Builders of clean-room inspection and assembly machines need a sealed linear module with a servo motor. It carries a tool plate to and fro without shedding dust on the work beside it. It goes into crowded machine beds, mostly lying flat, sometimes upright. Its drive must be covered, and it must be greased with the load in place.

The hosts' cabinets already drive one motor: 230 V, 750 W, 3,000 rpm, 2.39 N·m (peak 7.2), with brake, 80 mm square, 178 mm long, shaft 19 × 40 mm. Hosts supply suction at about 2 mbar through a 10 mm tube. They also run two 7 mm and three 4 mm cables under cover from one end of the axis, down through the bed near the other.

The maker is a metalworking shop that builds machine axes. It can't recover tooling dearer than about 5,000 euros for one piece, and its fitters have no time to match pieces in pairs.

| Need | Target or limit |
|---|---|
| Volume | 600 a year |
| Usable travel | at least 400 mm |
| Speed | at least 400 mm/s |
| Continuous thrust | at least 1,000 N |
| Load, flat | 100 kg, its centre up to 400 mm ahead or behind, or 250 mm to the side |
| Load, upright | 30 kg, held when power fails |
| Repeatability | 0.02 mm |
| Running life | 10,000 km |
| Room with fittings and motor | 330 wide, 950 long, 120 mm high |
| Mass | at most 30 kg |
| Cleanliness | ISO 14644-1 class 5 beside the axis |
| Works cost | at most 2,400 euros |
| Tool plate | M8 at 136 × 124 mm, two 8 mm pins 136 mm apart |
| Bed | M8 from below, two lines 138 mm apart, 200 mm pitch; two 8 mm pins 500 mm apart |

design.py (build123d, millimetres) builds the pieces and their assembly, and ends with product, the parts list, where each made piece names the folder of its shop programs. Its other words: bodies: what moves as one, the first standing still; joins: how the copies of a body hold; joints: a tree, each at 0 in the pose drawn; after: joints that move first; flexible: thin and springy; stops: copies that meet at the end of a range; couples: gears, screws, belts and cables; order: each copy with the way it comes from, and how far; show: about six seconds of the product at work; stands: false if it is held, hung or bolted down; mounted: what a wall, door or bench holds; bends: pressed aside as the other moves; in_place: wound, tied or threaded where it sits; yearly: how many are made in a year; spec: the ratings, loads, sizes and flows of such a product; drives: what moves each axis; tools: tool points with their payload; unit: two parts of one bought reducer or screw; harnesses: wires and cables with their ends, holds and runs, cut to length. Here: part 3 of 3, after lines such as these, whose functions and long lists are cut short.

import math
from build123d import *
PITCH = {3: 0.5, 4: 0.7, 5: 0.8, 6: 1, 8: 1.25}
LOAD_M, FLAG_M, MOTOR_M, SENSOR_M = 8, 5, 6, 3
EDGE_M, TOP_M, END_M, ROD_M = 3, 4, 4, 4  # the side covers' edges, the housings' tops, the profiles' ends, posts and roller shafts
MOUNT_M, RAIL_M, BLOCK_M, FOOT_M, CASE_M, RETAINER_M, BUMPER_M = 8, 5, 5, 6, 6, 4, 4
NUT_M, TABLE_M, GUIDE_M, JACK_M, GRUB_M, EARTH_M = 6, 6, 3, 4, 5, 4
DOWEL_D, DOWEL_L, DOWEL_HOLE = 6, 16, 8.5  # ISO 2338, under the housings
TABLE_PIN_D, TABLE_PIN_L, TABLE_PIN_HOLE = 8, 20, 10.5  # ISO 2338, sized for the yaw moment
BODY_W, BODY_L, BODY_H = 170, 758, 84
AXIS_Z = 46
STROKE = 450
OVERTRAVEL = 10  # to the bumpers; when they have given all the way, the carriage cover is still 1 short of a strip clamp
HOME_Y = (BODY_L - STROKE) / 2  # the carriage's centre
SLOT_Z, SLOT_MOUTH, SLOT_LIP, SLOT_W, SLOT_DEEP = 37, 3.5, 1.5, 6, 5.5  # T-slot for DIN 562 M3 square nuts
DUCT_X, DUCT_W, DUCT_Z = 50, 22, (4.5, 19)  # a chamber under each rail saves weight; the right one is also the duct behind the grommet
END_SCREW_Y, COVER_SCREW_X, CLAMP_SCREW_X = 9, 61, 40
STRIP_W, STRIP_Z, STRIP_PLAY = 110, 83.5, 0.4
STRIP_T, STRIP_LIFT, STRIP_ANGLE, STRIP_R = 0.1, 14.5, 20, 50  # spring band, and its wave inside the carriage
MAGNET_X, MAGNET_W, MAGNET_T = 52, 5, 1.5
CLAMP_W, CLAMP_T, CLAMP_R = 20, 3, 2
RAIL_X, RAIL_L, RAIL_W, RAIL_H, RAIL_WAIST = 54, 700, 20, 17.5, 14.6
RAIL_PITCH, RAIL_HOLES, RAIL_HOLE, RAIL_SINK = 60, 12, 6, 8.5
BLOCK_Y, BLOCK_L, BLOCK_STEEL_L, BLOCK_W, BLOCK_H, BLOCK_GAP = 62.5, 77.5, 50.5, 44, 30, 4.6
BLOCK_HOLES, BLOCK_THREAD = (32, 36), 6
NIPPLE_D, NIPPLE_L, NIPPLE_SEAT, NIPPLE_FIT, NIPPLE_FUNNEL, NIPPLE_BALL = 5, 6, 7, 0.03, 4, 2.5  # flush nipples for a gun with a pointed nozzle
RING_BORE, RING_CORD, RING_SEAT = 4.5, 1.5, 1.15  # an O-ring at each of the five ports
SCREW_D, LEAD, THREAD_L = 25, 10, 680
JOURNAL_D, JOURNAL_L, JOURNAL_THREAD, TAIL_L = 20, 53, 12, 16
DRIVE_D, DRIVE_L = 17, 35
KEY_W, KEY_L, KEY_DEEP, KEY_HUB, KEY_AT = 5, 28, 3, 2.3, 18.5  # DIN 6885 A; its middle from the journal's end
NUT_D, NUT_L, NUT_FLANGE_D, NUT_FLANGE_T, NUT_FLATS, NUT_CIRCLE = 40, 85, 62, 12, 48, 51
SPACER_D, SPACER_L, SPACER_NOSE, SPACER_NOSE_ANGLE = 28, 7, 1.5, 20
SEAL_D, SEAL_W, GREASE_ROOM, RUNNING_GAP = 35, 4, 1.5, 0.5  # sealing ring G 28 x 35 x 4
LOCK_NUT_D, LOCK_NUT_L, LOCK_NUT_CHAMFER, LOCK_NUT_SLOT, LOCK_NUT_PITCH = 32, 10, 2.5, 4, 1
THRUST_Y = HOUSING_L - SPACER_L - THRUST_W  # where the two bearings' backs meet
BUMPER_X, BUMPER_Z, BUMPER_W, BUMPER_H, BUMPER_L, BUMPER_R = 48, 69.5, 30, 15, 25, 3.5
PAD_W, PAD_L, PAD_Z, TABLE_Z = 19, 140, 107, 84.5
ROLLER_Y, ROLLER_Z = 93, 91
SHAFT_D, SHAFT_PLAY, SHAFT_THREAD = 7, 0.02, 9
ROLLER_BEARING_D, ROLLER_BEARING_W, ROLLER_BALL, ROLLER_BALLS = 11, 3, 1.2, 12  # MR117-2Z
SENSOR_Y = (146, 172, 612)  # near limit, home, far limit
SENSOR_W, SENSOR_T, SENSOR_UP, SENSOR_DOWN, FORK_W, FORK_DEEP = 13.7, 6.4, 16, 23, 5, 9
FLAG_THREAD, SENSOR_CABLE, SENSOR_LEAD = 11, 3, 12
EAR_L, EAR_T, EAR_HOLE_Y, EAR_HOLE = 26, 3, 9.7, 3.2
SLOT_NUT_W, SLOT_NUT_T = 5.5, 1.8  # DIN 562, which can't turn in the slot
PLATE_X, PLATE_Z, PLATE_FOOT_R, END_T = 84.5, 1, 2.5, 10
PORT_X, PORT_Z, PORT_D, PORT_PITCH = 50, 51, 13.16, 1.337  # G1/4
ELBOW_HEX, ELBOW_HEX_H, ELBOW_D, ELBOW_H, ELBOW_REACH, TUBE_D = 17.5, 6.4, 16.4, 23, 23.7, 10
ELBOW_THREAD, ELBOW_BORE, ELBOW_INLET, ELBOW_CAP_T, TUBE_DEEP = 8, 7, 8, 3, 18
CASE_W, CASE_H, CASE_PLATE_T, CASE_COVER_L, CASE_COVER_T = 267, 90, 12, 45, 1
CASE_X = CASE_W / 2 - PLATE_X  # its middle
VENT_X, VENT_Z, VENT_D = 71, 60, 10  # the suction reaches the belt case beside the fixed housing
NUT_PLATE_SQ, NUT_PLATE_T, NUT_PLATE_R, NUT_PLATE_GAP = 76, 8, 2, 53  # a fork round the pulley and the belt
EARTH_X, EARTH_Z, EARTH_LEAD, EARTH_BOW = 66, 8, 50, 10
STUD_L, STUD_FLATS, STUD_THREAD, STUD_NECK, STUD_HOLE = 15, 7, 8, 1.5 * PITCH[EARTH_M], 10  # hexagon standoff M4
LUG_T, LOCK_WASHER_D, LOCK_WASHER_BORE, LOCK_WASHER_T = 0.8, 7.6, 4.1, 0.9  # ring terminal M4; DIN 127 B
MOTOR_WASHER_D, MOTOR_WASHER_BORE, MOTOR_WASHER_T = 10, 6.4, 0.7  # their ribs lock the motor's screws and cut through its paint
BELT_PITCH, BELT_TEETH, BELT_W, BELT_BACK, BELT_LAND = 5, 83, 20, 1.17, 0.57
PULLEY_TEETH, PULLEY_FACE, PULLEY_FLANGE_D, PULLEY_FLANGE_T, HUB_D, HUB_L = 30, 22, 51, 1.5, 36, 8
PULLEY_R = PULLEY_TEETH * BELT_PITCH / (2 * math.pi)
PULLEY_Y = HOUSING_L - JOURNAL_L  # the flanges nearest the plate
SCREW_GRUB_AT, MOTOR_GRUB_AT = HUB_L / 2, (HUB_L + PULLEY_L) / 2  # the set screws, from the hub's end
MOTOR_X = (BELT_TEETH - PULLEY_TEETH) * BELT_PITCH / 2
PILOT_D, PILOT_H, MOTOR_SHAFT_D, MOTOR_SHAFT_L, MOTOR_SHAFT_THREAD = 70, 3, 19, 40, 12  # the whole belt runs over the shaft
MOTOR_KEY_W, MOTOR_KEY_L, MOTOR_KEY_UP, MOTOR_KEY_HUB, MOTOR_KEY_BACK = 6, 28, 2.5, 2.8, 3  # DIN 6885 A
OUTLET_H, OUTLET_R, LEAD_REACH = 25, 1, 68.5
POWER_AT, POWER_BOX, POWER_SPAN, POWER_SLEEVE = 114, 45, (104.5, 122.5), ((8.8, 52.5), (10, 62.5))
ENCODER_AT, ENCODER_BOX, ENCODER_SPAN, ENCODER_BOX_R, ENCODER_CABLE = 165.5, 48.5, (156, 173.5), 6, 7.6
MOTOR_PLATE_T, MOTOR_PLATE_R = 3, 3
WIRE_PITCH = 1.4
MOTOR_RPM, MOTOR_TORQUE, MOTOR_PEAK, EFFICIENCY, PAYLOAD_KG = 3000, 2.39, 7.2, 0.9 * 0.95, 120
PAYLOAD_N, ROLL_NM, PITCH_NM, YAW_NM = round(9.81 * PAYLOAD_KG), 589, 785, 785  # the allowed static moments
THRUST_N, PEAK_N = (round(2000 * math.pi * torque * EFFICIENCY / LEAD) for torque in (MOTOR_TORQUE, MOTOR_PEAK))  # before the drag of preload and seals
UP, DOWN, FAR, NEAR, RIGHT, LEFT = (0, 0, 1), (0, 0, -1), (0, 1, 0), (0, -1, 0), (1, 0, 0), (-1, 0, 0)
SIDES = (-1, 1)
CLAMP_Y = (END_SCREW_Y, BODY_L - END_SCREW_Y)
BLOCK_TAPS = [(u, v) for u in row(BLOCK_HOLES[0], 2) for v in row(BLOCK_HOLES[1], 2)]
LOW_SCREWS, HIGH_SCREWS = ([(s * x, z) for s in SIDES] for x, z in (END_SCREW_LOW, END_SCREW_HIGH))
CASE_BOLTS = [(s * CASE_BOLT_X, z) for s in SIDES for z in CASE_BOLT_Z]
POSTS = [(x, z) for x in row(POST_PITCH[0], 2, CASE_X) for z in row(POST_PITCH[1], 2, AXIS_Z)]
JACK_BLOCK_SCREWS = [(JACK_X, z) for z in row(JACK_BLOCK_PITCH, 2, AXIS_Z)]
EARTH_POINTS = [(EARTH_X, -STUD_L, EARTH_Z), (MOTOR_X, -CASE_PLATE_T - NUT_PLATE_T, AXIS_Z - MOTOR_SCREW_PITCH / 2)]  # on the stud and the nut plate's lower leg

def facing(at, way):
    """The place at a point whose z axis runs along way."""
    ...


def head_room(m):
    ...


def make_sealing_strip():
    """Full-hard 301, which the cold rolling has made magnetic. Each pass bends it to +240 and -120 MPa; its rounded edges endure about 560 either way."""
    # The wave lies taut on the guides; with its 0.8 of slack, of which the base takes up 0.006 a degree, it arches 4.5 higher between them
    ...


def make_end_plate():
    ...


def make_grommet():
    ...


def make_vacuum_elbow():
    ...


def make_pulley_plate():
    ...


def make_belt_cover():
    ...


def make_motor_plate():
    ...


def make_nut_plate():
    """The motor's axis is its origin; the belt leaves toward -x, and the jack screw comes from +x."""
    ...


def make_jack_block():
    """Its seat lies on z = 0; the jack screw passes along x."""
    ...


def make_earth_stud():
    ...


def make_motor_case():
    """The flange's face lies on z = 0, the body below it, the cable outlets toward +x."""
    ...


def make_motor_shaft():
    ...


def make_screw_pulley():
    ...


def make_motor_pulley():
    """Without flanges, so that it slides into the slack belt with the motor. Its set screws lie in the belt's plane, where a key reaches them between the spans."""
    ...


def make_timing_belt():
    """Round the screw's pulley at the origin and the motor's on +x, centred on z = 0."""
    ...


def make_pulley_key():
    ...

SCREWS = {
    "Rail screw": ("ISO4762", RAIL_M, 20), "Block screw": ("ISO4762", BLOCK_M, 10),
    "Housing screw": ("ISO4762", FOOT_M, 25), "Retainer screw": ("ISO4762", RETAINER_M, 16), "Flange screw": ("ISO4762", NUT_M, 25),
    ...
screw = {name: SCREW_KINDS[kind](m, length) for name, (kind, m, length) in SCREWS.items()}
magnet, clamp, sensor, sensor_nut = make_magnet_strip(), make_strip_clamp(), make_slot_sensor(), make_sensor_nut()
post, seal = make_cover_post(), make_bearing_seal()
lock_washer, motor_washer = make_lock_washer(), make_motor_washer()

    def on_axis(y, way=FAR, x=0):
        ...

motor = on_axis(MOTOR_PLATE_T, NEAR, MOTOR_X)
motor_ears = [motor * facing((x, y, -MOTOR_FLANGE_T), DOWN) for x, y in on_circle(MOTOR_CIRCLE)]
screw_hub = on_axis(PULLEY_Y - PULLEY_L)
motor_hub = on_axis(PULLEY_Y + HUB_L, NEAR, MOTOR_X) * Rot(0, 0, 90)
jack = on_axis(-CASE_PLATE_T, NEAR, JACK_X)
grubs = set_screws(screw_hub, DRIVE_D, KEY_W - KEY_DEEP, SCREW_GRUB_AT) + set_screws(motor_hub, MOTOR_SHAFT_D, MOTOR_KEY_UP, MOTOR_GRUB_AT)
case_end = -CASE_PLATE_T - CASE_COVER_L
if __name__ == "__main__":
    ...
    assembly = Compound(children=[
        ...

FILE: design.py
        *[Pos(s * COVER_SCREW_X, y, BODY_H) * screw["Side cover screw"] for s in SIDES for y in CLAMP_Y],  # Side cover screw
        Pos(0, 0, STRIP_Z) * make_sealing_strip(),  # Sealing strip-1
        *[Pos(0, y, STRIP_Z + STRIP_T) * clamp for y in CLAMP_Y],  # Strip clamp
        *[Pos(s * CLAMP_SCREW_X, y, STRIP_Z + STRIP_T + CLAMP_T) * screw["Clamp screw"] for y in CLAMP_Y for s in SIDES],  # Clamp screw
        Pos(0, BODY_L, 0) * make_end_plate(),  # End plate-1
        *[facing((x, BODY_L + END_T - head_room(END_M), z), FAR) * screw["End plate screw"] for x, z in LOW_SCREWS + HIGH_SCREWS],  # End plate screw
        facing((DUCT_X, BODY_L, PLATE_Z), FAR) * Rot(0, 0, 180) * make_grommet(),  # Grommet-1
        facing((PORT_X, BODY_L + END_T, PORT_Z), FAR) * make_vacuum_elbow(),  # Vacuum elbow-1
        *[Pos(-BODY_W / 2, y, SLOT_Z) * sensor for y in SENSOR_Y],  # Slot sensor
        *[facing((-BODY_W / 2 - EAR_T, y + e * EAR_HOLE_Y, SLOT_Z), LEFT) * screw["Sensor screw"] for y in SENSOR_Y for e in SIDES],  # Sensor screw
        *[facing((SLOT_LIP - BODY_W / 2, y + e * EAR_HOLE_Y, SLOT_Z), RIGHT) * sensor_nut for y in SENSOR_Y for e in SIDES],  # Sensor nut

        Pos(0, 0, 0) * make_pulley_plate(),  # Pulley plate-1
        *[facing((x, head_room(CASE_M) - CASE_PLATE_T, z), NEAR) * screw["Plate screw"] for x, z in CASE_BOLTS],  # Plate screw
        *[facing((x, head_room(END_M) - CASE_PLATE_T, z), NEAR) * screw["Plate foot screw"] for x, z in LOW_SCREWS],  # Plate foot screw
        motor * make_motor_plate(),  # Motor plate-1
        motor * make_motor_case(),  # Motor case-1
        motor * Rot(0, 0, 90) * make_motor_shaft(),  # Motor shaft-1
        *[place * motor_washer for place in motor_ears],  # Motor washer
        *[place * Pos(0, 0, MOTOR_WASHER_T) * screw["Motor screw"] for place in motor_ears],  # Motor screw
        motor * Pos(0, 0, MOTOR_PLATE_T + CASE_PLATE_T) * make_nut_plate(),  # Nut plate-1
        jack * make_jack_block(),  # Jack block-1
        *[facing((x, -CASE_PLATE_T - NUT_PLATE_T, z), NEAR) * screw["Jack block screw"] for x, z in JACK_BLOCK_SCREWS],  # Jack block screw
        jack * facing((NUT_PLATE_T / 2, 0, NUT_PLATE_T / 2), RIGHT) * screw["Jack screw"],  # Jack screw-1
        facing((EARTH_X, 0, EARTH_Z), NEAR) * make_earth_stud(),  # Earth stud-1
        *[facing(at, NEAR) * Pos(0, 0, LUG_T) * lock_washer for at in EARTH_POINTS],  # Lock washer
        *[facing(at, NEAR) * Pos(0, 0, LUG_T + LOCK_WASHER_T) * screw["Earth screw"] for at in EARTH_POINTS],  # Earth screw
        facing((DRIVE_D / 2 - KEY_DEEP, PULLEY_Y - KEY_AT, AXIS_Z), RIGHT) * make_pulley_key(),  # Pulley key-1
        screw_hub * make_screw_pulley(),  # Screw pulley-1
        motor_hub * make_motor_pulley(),  # Motor pulley-1
        *[place * screw["Set screw"] for place in grubs],  # Set screw
        on_axis(PULLEY_Y - PULLEY_FLANGE_T - PULLEY_FACE / 2, NEAR) * make_timing_belt(),  # Timing belt-1
        *[facing((x, (case_end + CASE_COVER_T - CASE_PLATE_T) / 2, z), NEAR) * post for x, z in POSTS],  # Cover post
        *[facing((x, -head_room(ROD_M), z), FAR) * screw["Post screw"] for x, z in POSTS],  # Post screw
        on_axis(case_end, NEAR, CASE_X) * make_belt_cover(),  # Belt cover-1
        *[facing((x, case_end, z), NEAR) * screw["Belt cover screw"] for x, z in POSTS],  # Belt cover screw
    ])


# ---------------------------------------------------------------- product

def copies(name, last, first=1):
    return [f"{name}-{k}" for k in range(first, last + 1)]


def rings(bearing, k):
    return [f"{bearing} outer ring-{k}", f"{bearing} inner ring-{k}"]


def put(what, way, travel):
    return {"put": [what] if isinstance(what, str) else what, "from": list(way), "travel": travel}


def thread(male, d, pitch, start, end):
    return {"male": male, "d": d, "pitch": pitch, "from": list(start), "to": list(end)}


def metric(male, m, start, end):
    return thread(male, m, PITCH[m], start, end)


def bought_pulley(form, bore, key_deep, grub_at, rim, grams):
    return {"bought": f"timing pulley HTD 5M, {PULLEY_TEETH} teeth, {BELT_W} mm belt, bore {bore}, keyway, {form}", "material": "aluminium 6061", "finish": "aluminium", "grams": grams,
            "threads": [metric(False, GRUB_M, (bore / 2 + key_deep, 0, grub_at), (rim, 0, grub_at)), metric(False, GRUB_M, (0, bore / 2, grub_at), (0, rim, grub_at))]}


def outlet(name, unit, at, out, length, along, **conductors):
    """The lead that a bought unit comes with; it goes on to the host machine's cabinet."""
    end = [p + length * d for p, d in zip(at, out)]  # cut short, without its plug
    spread, cover = ({"row": along, "pitch": WIRE_PITCH}, {"cover": "bonded"}) if "wires" in conductors else ({}, {})  # loose wires side by side
    return {"name": name, "after": "Belt cover-1",
            "ends": {"unit": {"on": unit, "by": "lead", "at": at, "out": out, **spread}, "host": {"by": "open", "at": end, "out": [-d for d in out], **spread}},
            "runs": [{"via": ["unit", length, "host"], **cover}], **conductors}


def cable(kind, d, cores):
    return [{"kind": kind, "d": d, "from": "unit", "to": "host", "cores": [[net, str(k), str(k), colour, amps] for k, (net, colour, amps) in enumerate(cores, 1)]}]


SKIN_FINISH, BRIGHT_FINISH, RUBBER_FINISH = "#f4f4f2 anodised aluminium", "#ececec stainless steel", "#f6f4e4 rubber"
MADE = {
    "Base": ("aluminium 6063-T6", SKIN_FINISH), "Left side cover": ("aluminium 6063-T6", SKIN_FINISH), "Right side cover": ("aluminium 6063-T6", SKIN_FINISH),
    "Grommet": ("silicone", RUBBER_FINISH), "Strip clamp": ("stainless steel 304", BRIGHT_FINISH),
    "Fixed housing": ("aluminium 6061-T6", "aluminium"), "Far housing": ("aluminium 6061-T6", "aluminium"),
    "Bearing retainer": ("steel C45", "blackened steel"), "Bearing spacer": ("steel C45", "ground steel"),
    "Saddle": ("aluminium 6061-T6", "aluminium"), "Table": ("aluminium 6061-T6", SKIN_FINISH),
    "Strip guide": ("acetal (POM)", "black plastic"), "Strip roller": ("acetal (POM)", "black plastic"),
    "Roller sleeve": ("aluminium 6061-T6", "aluminium"), "Roller shaft": ("stainless steel 303", "stainless steel"),
    "Carriage cover": ("aluminium 5052-H32", SKIN_FINISH), "Strip wiper": ("rubber PU", RUBBER_FINISH), "Sensor flag": ("stainless steel 304", BRIGHT_FINISH),
    "Pulley plate": ("aluminium 6061-T6", SKIN_FINISH), "Belt cover": ("aluminium 5052-H32", SKIN_FINISH), "Cover post": ("aluminium 6061-T6", "aluminium"),
    "Motor plate": ("mild steel S235", "nickel"), "Nut plate": ("mild steel S235", "zinc steel"), "Jack block": ("mild steel S235", "zinc steel"),
}
GUIDE_UNIT = f"profile rail and carriage 20, standard, class H, {RAIL_L} long, 17.8 kN, greased from above"
SCREW_UNIT = f"ground ball screw and preloaded nut {SCREW_D} x {LEAD}, C5, thread {THREAD_L} long, 29 kN, {MOTOR_RPM} rpm, axial grease port"
THRUST_UNIT = "angular contact bearing 7204, 20 x 47 x 14, 40 deg, matched for light preload"
TAIL_UNIT = "deep groove ball bearing 6004-2Z, 20 x 42 x 12"
ROLLER_UNIT = f"miniature ball bearing MR117-2Z, {SHAFT_D} x {ROLLER_BEARING_D} x {ROLLER_BEARING_W}"
MOTOR_UNIT = "AC servo motor 80 flange, 230 V, 0.75 kW, 3000 rpm, brake"
BOUGHT = {
    "Guide rail": {"bought": GUIDE_UNIT, "material": "bearing steel", "finish": "ground steel", "grams": 1547},

    "Guide block": {"bought": GUIDE_UNIT, "material": "bearing steel", "finish": "ground steel", "grams": 300,
                    "threads": [metric(False, BLOCK_M, (x, y, BLOCK_H), (x, y, BLOCK_H - BLOCK_THREAD)) for x, y in BLOCK_TAPS]},
    "Grease nipple": {"bought": f"drive-in flush grease nipple {NIPPLE_D} x {NIPPLE_L}, funnel type with ball check", "material": "brass", "finish": "nickel", "grams": 0.7},
    "O-ring": {"bought": f"ORING {RING_BORE}x{RING_CORD}", "material": "rubber NBR", "finish": "black rubber"},
    "Ball screw": {"bought": SCREW_UNIT, "material": "bearing steel", "finish": "bright steel", "grams": 2630,
                   "threads": [thread(True, SCREW_D, LEAD, (0, 0, 0), (0, 0, THREAD_L)),
                               thread(True, JOURNAL_D, LOCK_NUT_PITCH, (0, 0, -JOURNAL_L), (0, 0, JOURNAL_THREAD - JOURNAL_L))]},
    "Ball nut": {"bought": SCREW_UNIT, "material": "bearing steel", "finish": "grey steel", "grams": 572,
                 "threads": [thread(False, SCREW_D, LEAD, (0, 0, -NUT_FLANGE_T), (0, 0, NUT_L - NUT_FLANGE_T))]},
    "Thrust bearing outer ring": {"bought": THRUST_UNIT, "material": "bearing steel 100Cr6", "finish": "ground steel", "grams": 50},
    "Thrust bearing inner ring": {"bought": THRUST_UNIT, "material": "bearing steel 100Cr6", "finish": "ground steel", "grams": 61},
    "Far bearing outer ring": {"bought": TAIL_UNIT, "material": "bearing steel 100Cr6", "finish": "ground steel", "grams": 35},
    "Far bearing inner ring": {"bought": TAIL_UNIT, "material": "bearing steel 100Cr6", "finish": "ground steel", "grams": 34},
    "Roller bearing outer ring": {"bought": ROLLER_UNIT, "material": "bearing steel 100Cr6", "finish": "ground steel", "grams": 0.4},
    "Roller bearing inner ring": {"bought": ROLLER_UNIT, "material": "bearing steel 100Cr6", "finish": "ground steel", "grams": 0.4},
    "Bearing seal": {"bought": f"rotary shaft seal {SPACER_D} x {SEAL_D} x {SEAL_W}, type G without spring, nbr", "material": "rubber NBR", "finish": "black rubber", "grams": 2.4},
    "Earth stud": {"bought": f"male-female hexagon standoff M4 x {STUD_L} + {STUD_THREAD}, {STUD_FLATS} across flats, brass", "material": "brass", "finish": "brass", "grams": 5.4,
                   "threads": [metric(True, EARTH_M, (0, 0, -STUD_NECK), (0, 0, -STUD_THREAD)), metric(False, EARTH_M, (0, 0, STUD_L), (0, 0, STUD_L - STUD_THREAD))]},
    "Lock washer": {"bought": f"spring lock washer M4, DIN 127 B, {LOCK_WASHER_BORE} x {LOCK_WASHER_D} x {LOCK_WASHER_T}", "material": "zinc steel", "finish": "zinc steel", "grams": 0.2},
    "Motor washer": {"bought": f"ribbed safety washer M{MOTOR_M} for cap screws, {MOTOR_WASHER_BORE} x {MOTOR_WASHER_D} x {MOTOR_WASHER_T}",
                     "material": "spring steel", "finish": "blackened steel", "grams": 0.25},
    "Lock nut": {"bought": "precision lock nut M20 x 1, 32 x 10, radial screws", "material": "alloy steel 42CrMo4", "finish": "blackened steel", "grams": 36,
                 "threads": [thread(False, JOURNAL_D, LOCK_NUT_PITCH, (0, 0, 0), (0, 0, LOCK_NUT_L))]},
    "Circlip": {"bought": "shaft circlip DIN 471 20 x 1.2, groove 19 x 1.3", "material": "spring steel", "finish": "blackened spring steel", "grams": 1.3, "flexible": True},
    "Bumper": {"bought": f"urethane rubber stop block {BUMPER_W} x {BUMPER_H} x {BUMPER_L}, 95 Shore A, counterbored with a steel sleeve for M{BUMPER_M}",
               "material": "rubber PU", "finish": "black rubber", "grams": 13},
    "Magnet strip": {"bought": f"flexible ferrite magnet strip {MAGNET_W} x {MAGNET_T}, {BODY_L} long", "material": "ferrite-filled rubber", "finish": "black rubber", "grams": 21},
    "Vacuum elbow": {"bought": "compact swivel push-in elbow G1/4 for 10 mm vacuum tube", "material": "brass and PBT", "finish": "#74746c plastic", "grams": 24,
                     "threads": [thread(True, PORT_D, PORT_PITCH, (0, 0, 0), (0, 0, -ELBOW_THREAD))]},
    "Slot sensor": {"bought": "photoelectric slot sensor, T shape, 5 mm slot, NPN 24 V 35 mA, with plug-in lead", "material": "PBT", "finish": "#7c7c74 plastic", "grams": 5},
    "Motor case": {"bought": MOTOR_UNIT, "material": "aluminium and steel", "finish": "black paint", "grams": 3200},
    "Motor shaft": {"bought": MOTOR_UNIT, "material": "steel C45", "finish": "steel", "grams": 400},
    "Screw pulley": bought_pulley("two flanges", DRIVE_D, KEY_HUB, SCREW_GRUB_AT, HUB_D / 2, 110),
    "Motor pulley": bought_pulley("no flanges, set screws through the teeth", MOTOR_SHAFT_D, MOTOR_KEY_HUB, MOTOR_GRUB_AT, PULLEY_R - BELT_LAND, 98),
    "Timing belt": {"bought": f"timing belt round-tooth 5 mm, {BELT_W} wide, endless, {BELT_TEETH * BELT_PITCH} long, {BELT_TEETH} teeth",
                    "material": "rubber", "finish": "black rubber", "grams": 35, "flexible": True},
    "Pulley key": {"bought": f"parallel key DIN6885 A {KEY_W} x {KEY_W} x {KEY_L}, steel C45", "material": "steel C45", "finish": "bright steel", "grams": 6},
    "Sensor nut": {"bought": f"thin square nut M{SENSOR_M}, DIN 562, {SLOT_NUT_W} x {SLOT_NUT_W} x {SLOT_NUT_T}", "material": "zinc steel", "finish": "zinc steel", "grams": 0.3,
                   "threads": [metric(False, SENSOR_M, (0, 0, 0), (0, 0, SLOT_NUT_T))]},
    "Housing dowel": {"bought": f"ISO2338 {DOWEL_D}x{DOWEL_L}"},
    "Table dowel": {"bought": f"ISO2338 {TABLE_PIN_D}x{TABLE_PIN_L}"},
}

product = {
    "name": "Sealed linear module with belt-coupled servo motor",
    "yearly": 600,
    "pieces": {
        **{name: {"folder": name.lower().replace(" ", "_"), "material": material, "finish": finish} for name, (material, finish) in MADE.items()},
        "Sealing strip": {"folder": "sealing_strip", "material": "stainless spring steel 301", "finish": BRIGHT_FINISH, "flexible": True},
        "End plate": {"folder": "end_plate", "material": "aluminium 6061-T6", "finish": SKIN_FINISH,
                      "threads": [thread(False, PORT_D, PORT_PITCH, (PORT_X, END_T, PORT_Z), (PORT_X, 0, PORT_Z))]},
        **BOUGHT,
        **{name: {"bought": f"{kind} M{m}x{length}", "finish": "blackened steel" if name == "Motor screw" else "nickel"} for name, (kind, m, length) in SCREWS.items()},
    },
    "bodies": {
        "frame": ["Base-1"],
        "carriage": ["Saddle-1", "Table-1", "Ball nut-1", "Carriage cover-1", "Sensor flag-1", *copies("Guide block", 4), *copies("Grease nipple", 2), *copies("O-ring", 5),
                     *copies("Flange screw", 6), *copies("Block screw", 16), *copies("Table screw", 6), *copies("Table dowel", 2),
                     *copies("Strip guide", 2), *copies("Guide screw", 4), *copies("Roller shaft", 2), *copies("Roller bearing inner ring", 4),
                     *copies("Roller sleeve", 4), *copies("Strip wiper", 2), *copies("Carriage cover screw", 4), *copies("Flag screw", 2)],
        "screw": ["Ball screw-1", *copies("Thrust bearing inner ring", 2), *copies("Bearing spacer", 2), "Lock nut-1", "Far bearing inner ring-1",
                  "Circlip-1", "Pulley key-1", "Screw pulley-1", *copies("Set screw", 2)],
        "rotor": ["Motor shaft-1", "Motor pulley-1", *copies("Set screw", 4, 3)],
        "near roller": ["Strip roller-1", *copies("Roller bearing outer ring", 2)],
        "far roller": ["Strip roller-2", *copies("Roller bearing outer ring", 4, 3)],
    },
    # Not listed: the dowels' transition fits, m6 in H7, the flange sealant under the table, and the thread locker on the bumper, set, guide, jack and post screws
    "joins": [
        ["Far bearing inner ring-1", "Ball screw-1", "press"],
        *[[f"Roller bearing outer ring-{k}", f"Strip roller-{(k + 1) // 2}", "press"] for k in range(1, 5)],
        ["Bearing seal-1", "Fixed housing-1", "press"], ["Bearing seal-2", "Bearing retainer-1", "press"],  # their rubber is oversize when free
        ["Magnet strip-1", "Left side cover-1", "glue"], ["Magnet strip-2", "Right side cover-1", "glue"],
        *[[wiper, "Carriage cover-1", "glue"] for wiper in copies("Strip wiper", 2)],
        *[[nipple, "Table-1", "press"] for nipple in copies("Grease nipple", 2)],
        *[["Sealing strip-1", magnet, "magnet"] for magnet in copies("Magnet strip", 2)],
    ],
    # The stroke's range runs from bumper to bumper; the limit sensors, which slide in their slot, trip at -0.5 and 450.5.
    "joints": [
        {"name": "stroke", "type": "slide", "on": "frame", "moves": "carriage", "at": [0, HOME_Y, AXIS_Z], "axis": FAR, "range": [-OVERTRAVEL, STROKE + OVERTRAVEL]},
        {"name": "screw", "type": "hinge", "on": "frame", "moves": "screw", "at": [0, THRUST_Y, AXIS_Z], "axis": FAR},
        {"name": "motor", "type": "hinge", "on": "frame", "moves": "rotor", "at": [MOTOR_X, MOTOR_PLATE_T, AXIS_Z], "axis": FAR},
        {"name": "near roller", "type": "hinge", "on": "carriage", "moves": "near roller", "at": [0, HOME_Y - ROLLER_Y, ROLLER_Z], "axis": RIGHT},
        {"name": "far roller", "type": "hinge", "on": "carriage", "moves": "far roller", "at": [0, HOME_Y + ROLLER_Y, ROLLER_Z], "axis": RIGHT},
    ],
    # Two bumpers of about 700 N/mm act at each end. They take 57 J; an unbraked overrun with the full load at full speed brings 35 J.
    # From a limit sensor the drive stops that load in 9: short of the bumpers, which lie 9.5 on.
    "stops": [{"joint": "stroke", "at": -OVERTRAVEL, "between": ["Saddle-1", "Bumper-1"]},
              {"joint": "stroke", "at": STROKE + OVERTRAVEL, "between": ["Saddle-1", "Bumper-3"]}],
    # Listed from the stroke backward: it is the motor that turns belt and screw, and the screw that moves the carriage
    "couples": [
        {"follows": "screw", "drive": "stroke", "ratio": -360 / LEAD, "between": ["Ball screw-1", "Ball nut-1"], "unit": True},
        {"follows": "motor", "drive": "screw", "between": ["Motor pulley-1", "Screw pulley-1"], "belt": "Timing belt-1"},
        {"follows": "near roller", "drive": "stroke", "between": ["Strip roller-1", "Sealing strip-1"], "friction": True},
        {"follows": "far roller", "drive": "stroke", "between": ["Strip roller-2", "Sealing strip-1"], "friction": True},
    ],
    "bends": [["Sealing strip-1", other] for other in (*copies("Strip guide", 2), *copies("Strip roller", 2))],
    "drives": [{"joint": "stroke", "by": ["Motor case-1", "Motor shaft-1"], "rated": THRUST_N, "peak": PEAK_N, "speed": MOTOR_RPM * LEAD / 60, "brake": True}],
    "tools": [{"on": "Table-1", "at": [0, HOME_Y, PAD_Z], "payload_kg": PAYLOAD_KG}],
    # Supplies, all from the host machine's cabinet, which stands apart:
    #   motor    servo drive, 3 x 230 V, 5.1 A, with earth       Motor power
    #   brake    24 V, 0.35 A, switched by the drive              Motor power
    #   encoder  5 V, 0.2 A and serial data, from the drive       Encoder
    #   sensors  24 V, 35 mA each; NPN to the drive's inputs      Near limit, Home, Far limit
    #   earth    from the motor's flange on to the base's stud    Earth bond
    # The drive limits the motor's current and trips on overload; the host's stop button cuts the torque and lets the brake close.
    "harnesses": [
        outlet("Motor power", "Motor case-1", [MOTOR_X + POWER_SLEEVE[-1][1], MOTOR_PLATE_T + POWER_AT, AXIS_Z], RIGHT, LEAD_REACH - POWER_SLEEVE[-1][1], UP,
               wires=[[net, f"unit.{k}", f"host.{k}", f"AWG20 PTFE {colour}", amps] for k, (net, colour, amps) in enumerate(
                   [("BRAKE-", "blue", 0.35), ("BRAKE+", "brown", 0.35), ("PE", "green-yellow", 0), ("U", "red", 5.1), ("V", "white", 5.1), ("W", "black", 5.1)], 1)]),
        outlet("Encoder", "Motor case-1", [MOTOR_X + ENCODER_BOX, MOTOR_PLATE_T + ENCODER_AT, AXIS_Z], RIGHT, LEAD_REACH - ENCODER_BOX, UP,
               cables=cable("4x0.25 screened cable", ENCODER_CABLE, [("+5V", "red", 0.2), ("GND", "black", 0.2), ("T+", "blue", 0.02), ("T-", "white", 0.02)])),
        *[outlet(name, f"Slot sensor-{k}", [-(BODY_W + SENSOR_W) / 2, y, SLOT_Z - SENSOR_DOWN], DOWN, SENSOR_LEAD, RIGHT,
                 cables=cable("3x0.14 cable", SENSOR_CABLE, [("+24V", "brown", 0.035), ("0V", "blue", 0.045), (name.upper(), "black", 0.01)]))
          for k, (name, y) in enumerate(zip(("Near limit", "Home", "Far limit"), SENSOR_Y), 1)],
        {"name": "Earth bond", "after": "Motor screw-4",  # the earth screws clamp its two lugs
         "ends": {"base": {"on": "Earth stud-1", "by": "ring M4", "at": EARTH_POINTS[0], "out": RIGHT, "row": NEAR},
                  "motor": {"on": "Nut plate-1", "by": "ring M4", "at": EARTH_POINTS[1], "out": LEFT, "row": NEAR}},
         "runs": [["base", EARTH_LEAD, [(EARTH_X + MOTOR_X) / 2, EARTH_POINTS[1][1] - EARTH_BOW, EARTH_Z], "motor"]],
         "wires": [["PE", "motor.1", "base.1", "1.5 mm2 green-yellow", 0]]},
    ],
    "stands": False,
    "mounted": ["Base-1"],
    "order": [
        {"put": ["Base-1"]},
        put(copies("Guide rail", 2), UP, 60),
        put(copies("Rail screw", 2 * RAIL_HOLES), UP, 70),  # the right rail's are tightened once the saddle has set it parallel
        *[put(f"Guide block-{k}", NEAR, 280) for k in (4, 3, 2, 1)],
        put(copies("O-ring", 4), UP, 30),
        put(copies("Housing dowel", 4), UP, 60),
        {"group": "screw unit", "steps": [
            {"put": ["Ball screw-1", "Ball nut-1"]},
            {"group": "saddle", "steps": [{"put": ["Saddle-1"]}, put("O-ring-5", NEAR, 30)]},
            put("@saddle", FAR, 680),
            put(copies("Flange screw", 6), NEAR, 150),  # tightened once blocks and housings are, with the carriage near the drive end
            put("Bearing spacer-1", NEAR, 100),
            {"group": "fixed support", "steps": [
                {"put": ["Fixed housing-1"]},
                put(copies("Bumper", 2), FAR, 20),
                put(copies("Bumper screw", 2), FAR, 40),
                put("Bearing seal-1", NEAR, 45),
                put(rings("Thrust bearing", 1), NEAR, 40),
                put(rings("Thrust bearing", 2), NEAR, 40),
                {"group": "retainer", "steps": [{"put": ["Bearing retainer-1"]}, put("Bearing seal-2", FAR, 15)]},
                put("@retainer", NEAR, 20),
                put(copies("Retainer screw", 4), NEAR, 30)]},
            put("@fixed support", NEAR, 130),
            put("Bearing spacer-2", NEAR, 70),
            put("Lock nut-1", NEAR, 70),
            put(rings("Far bearing", 1), FAR, 30),
            put("Circlip-1", FAR, 20),
            {"group": "far support", "steps": [{"put": ["Far housing-1"]}, put(copies("Bumper", 4, 3), NEAR, 20), put(copies("Bumper screw", 4, 3), NEAR, 40)]},
            put("@far support", FAR, 60)]},
        put("@screw unit", UP, 90),
        put(copies("Block screw", 16), UP, 40),
        put(copies("Housing screw", 8), UP, 70),
        put("Earth stud-1", NEAR, 20),
        {"group": "belt case", "steps": [
            {"put": ["Pulley plate-1"]},
            put("Jack block-1", NEAR, 20),
            put(copies("Jack block screw", 2), NEAR, 20),
            put(copies("Cover post", 4), NEAR, 20),
            put(copies("Post screw", 4), FAR, 30)]},
        put("@belt case", NEAR, 70),
        put([*copies("Plate screw", 4), *copies("Plate foot screw", 2)], NEAR, 80),
        put("Pulley key-1", RIGHT, 20),
        put("Screw pulley-1", NEAR, 50),
        put("Set screw-1", RIGHT, 20),
        put("Set screw-2", DOWN, 50),
        {"put": ["Timing belt-1"], "in_place": "wound"},
        {"group": "motor", "steps": [
            {"put": ["Motor case-1", "Motor shaft-1"]},
            put("Motor plate-1", NEAR, 50),
            put("Motor pulley-1", NEAR, 40),
            put("Set screw-3", UP, 40),
            put("Set screw-4", LEFT, 40)]},
        put("@motor", FAR, 60),
        put("Nut plate-1", NEAR, 50),
        put(copies("Motor washer", 2), UP, 30),
        put(copies("Motor washer", 4, 3), DOWN, 30),
        {"put": copies("Motor screw", 2), "path": [[0, 35, 0], [0, 0, 30]]},
        {"put": copies("Motor screw", 4, 3), "path": [[0, 35, 0], [0, 0, -30]]},
        put("Jack screw-1", RIGHT, 30),  # drawn up to 350 N on the shaft, 175 N in each span; it holds that while the motor's screws are tightened
        put(copies("Lock washer", 2), NEAR, 50),
        put(copies("Earth screw", 2), NEAR, 50),
        {"group": "left cover", "steps": [{"put": ["Left side cover-1"]}, put("Magnet strip-1", UP, 10)]},
        put("@left cover", UP, 30),
        {"group": "right cover", "steps": [{"put": ["Right side cover-1"]}, put("Magnet strip-2", UP, 10)]},
        put("@right cover", UP, 30),
        put([*copies("Edge screw", 6), *copies("Side cover screw", 4)], UP, 30),
        put(copies("Table dowel", 2), UP, 30),
        {"group": "table", "steps": [{"put": ["Table-1"]}, put(copies("Grease nipple", 2), RIGHT, 20)]},
        put("@table", UP, 30),  # on a film of anaerobic flange sealant round the grease ways
        put(copies("Table screw", 6), UP, 50),
        put(copies("Strip guide", 2), UP, 30),
        put(copies("Guide screw", 4), UP, 30),
        put("Sealing strip-1", UP, 40),
        put("Strip clamp-1", UP, 20),
        put(copies("Clamp screw", 2), UP, 30),
        *[step for k in (1, 2) for step in (
            {"group": f"roller {k}", "steps": [
                {"put": [f"Strip roller-{k}"]}, put(rings("Roller bearing", 2 * k - 1), LEFT, 10), put(rings("Roller bearing", 2 * k), RIGHT, 10)]},
            put(f"@roller {k}", UP, 30))],
        put(copies("Roller sleeve", 4), UP, 30),
        put(copies("Roller shaft", 2), LEFT, 170),
        put("Strip clamp-2", UP, 20),
        put(copies("Clamp screw", 4, 3), UP, 30),  # tightened when the strip's arch touches a gauge that hangs 4.4 below the pads
        {"group": "carriage cover", "steps": [
            {"put": ["Carriage cover-1"]}, put("Strip wiper-1", (0, 1, -1), 40), put("Strip wiper-2", (0, -1, -1), 40)]},  # a jig sets their lips' height from the cover's roof
        put("@carriage cover", UP, 30),
        put(copies("Carriage cover screw", 2), LEFT, 20),
        put(copies("Carriage cover screw", 4, 3), RIGHT, 20),
        *[put(copies("Sensor nut", 2 * k + 2, 2 * k + 1), FAR, BODY_L + EAR_L - y) for k, y in enumerate(SENSOR_Y)],
        *[put(sensor, LEFT, 20) for sensor in copies("Slot sensor", 3)],
        put(copies("Sensor screw", 6), LEFT, 25),
        {"group": "far end", "steps": [{"put": ["End plate-1"]}, put("Grommet-1", NEAR, 20), put("Vacuum elbow-1", FAR, 20)]},
        put("@far end", FAR, 20),
        put(copies("End plate screw", 4), FAR, 50),
        put("Sensor flag-1", UP, 70),
        put(copies("Flag screw", 2), LEFT, 35),
        put("Belt cover-1", NEAR, 60),
        put(copies("Belt cover screw", 4), NEAR, 20),
    ],
    "show": [{"move": {"stroke": STROKE}, "seconds": 2.5}, {"move": {"stroke": STROKE / 2}, "seconds": 1.5}, {"move": {"stroke": 0}, "seconds": 2}],
    "spec": {
        "size": [300, 850, 107],
        "grams": 25000,
        "volts": 230,
        "watts": 750,
        "work": [{"drive": "stroke", "by": "motor", "out": "stroke", "travel": STROKE, "newtons": 1280, "rated": THRUST_N}],
        "loads": [{"on": "Table-1", "newtons": PAYLOAD_N, "way": DOWN}, {"on": "Table-1", "newtons": 1280, "way": FAR},
                  *[{"on": "Table-1", "newtons": PAYLOAD_N, "way": way, "at": [round(1000 * across_nm / PAYLOAD_N), HOME_Y + round(1000 * along_nm / PAYLOAD_N), PAD_Z]}
                    for way, across_nm, along_nm in ((DOWN, ROLL_NM, 0), (DOWN, 0, PITCH_NM), (RIGHT, 0, YAW_NM))]],  # the payload overhung to each rated moment
        # Suction from the belt case through the body to the elbow. The pressure is the elbow's; room air leaks in at every seam, which holds the dust back
        "flows": [{"of": "air", "bar": -0.002, "in": [VENT_X, -CASE_PLATE_T / 2, VENT_Z], "bore": ELBOW_BORE,
                   "out": [PORT_X - ELBOW_REACH + TUBE_DEEP / 2, BODY_L + END_T + ELBOW_H - ELBOW_D / 2, PORT_Z]}],
        "mates": [["Motor plate-1", "servo 80 input"], ["Saddle-1", "nut housing 25"], ["Base-1", "rail bed 20"], ["Saddle-1", "square block 20 table"],
                  ["End plate-1", "G1/4 port"], ["Vacuum elbow-1", "push-in 10"], ["Fixed housing-1", "housing seat 7204"], ["Far housing-1", "housing seat 6004"],
                  ["Table-1", f"M{LOAD_M}"], ["Base-1", f"M{MOUNT_M}"], ["Motor case-1", "servo 80"], ["Ball screw-1", "shaft seat 6004"],
                  ["Screw pulley-1", f"keyed hub {DRIVE_D}"], ["Motor pulley-1", f"keyed hub {MOTOR_SHAFT_D}"]],
    },
}
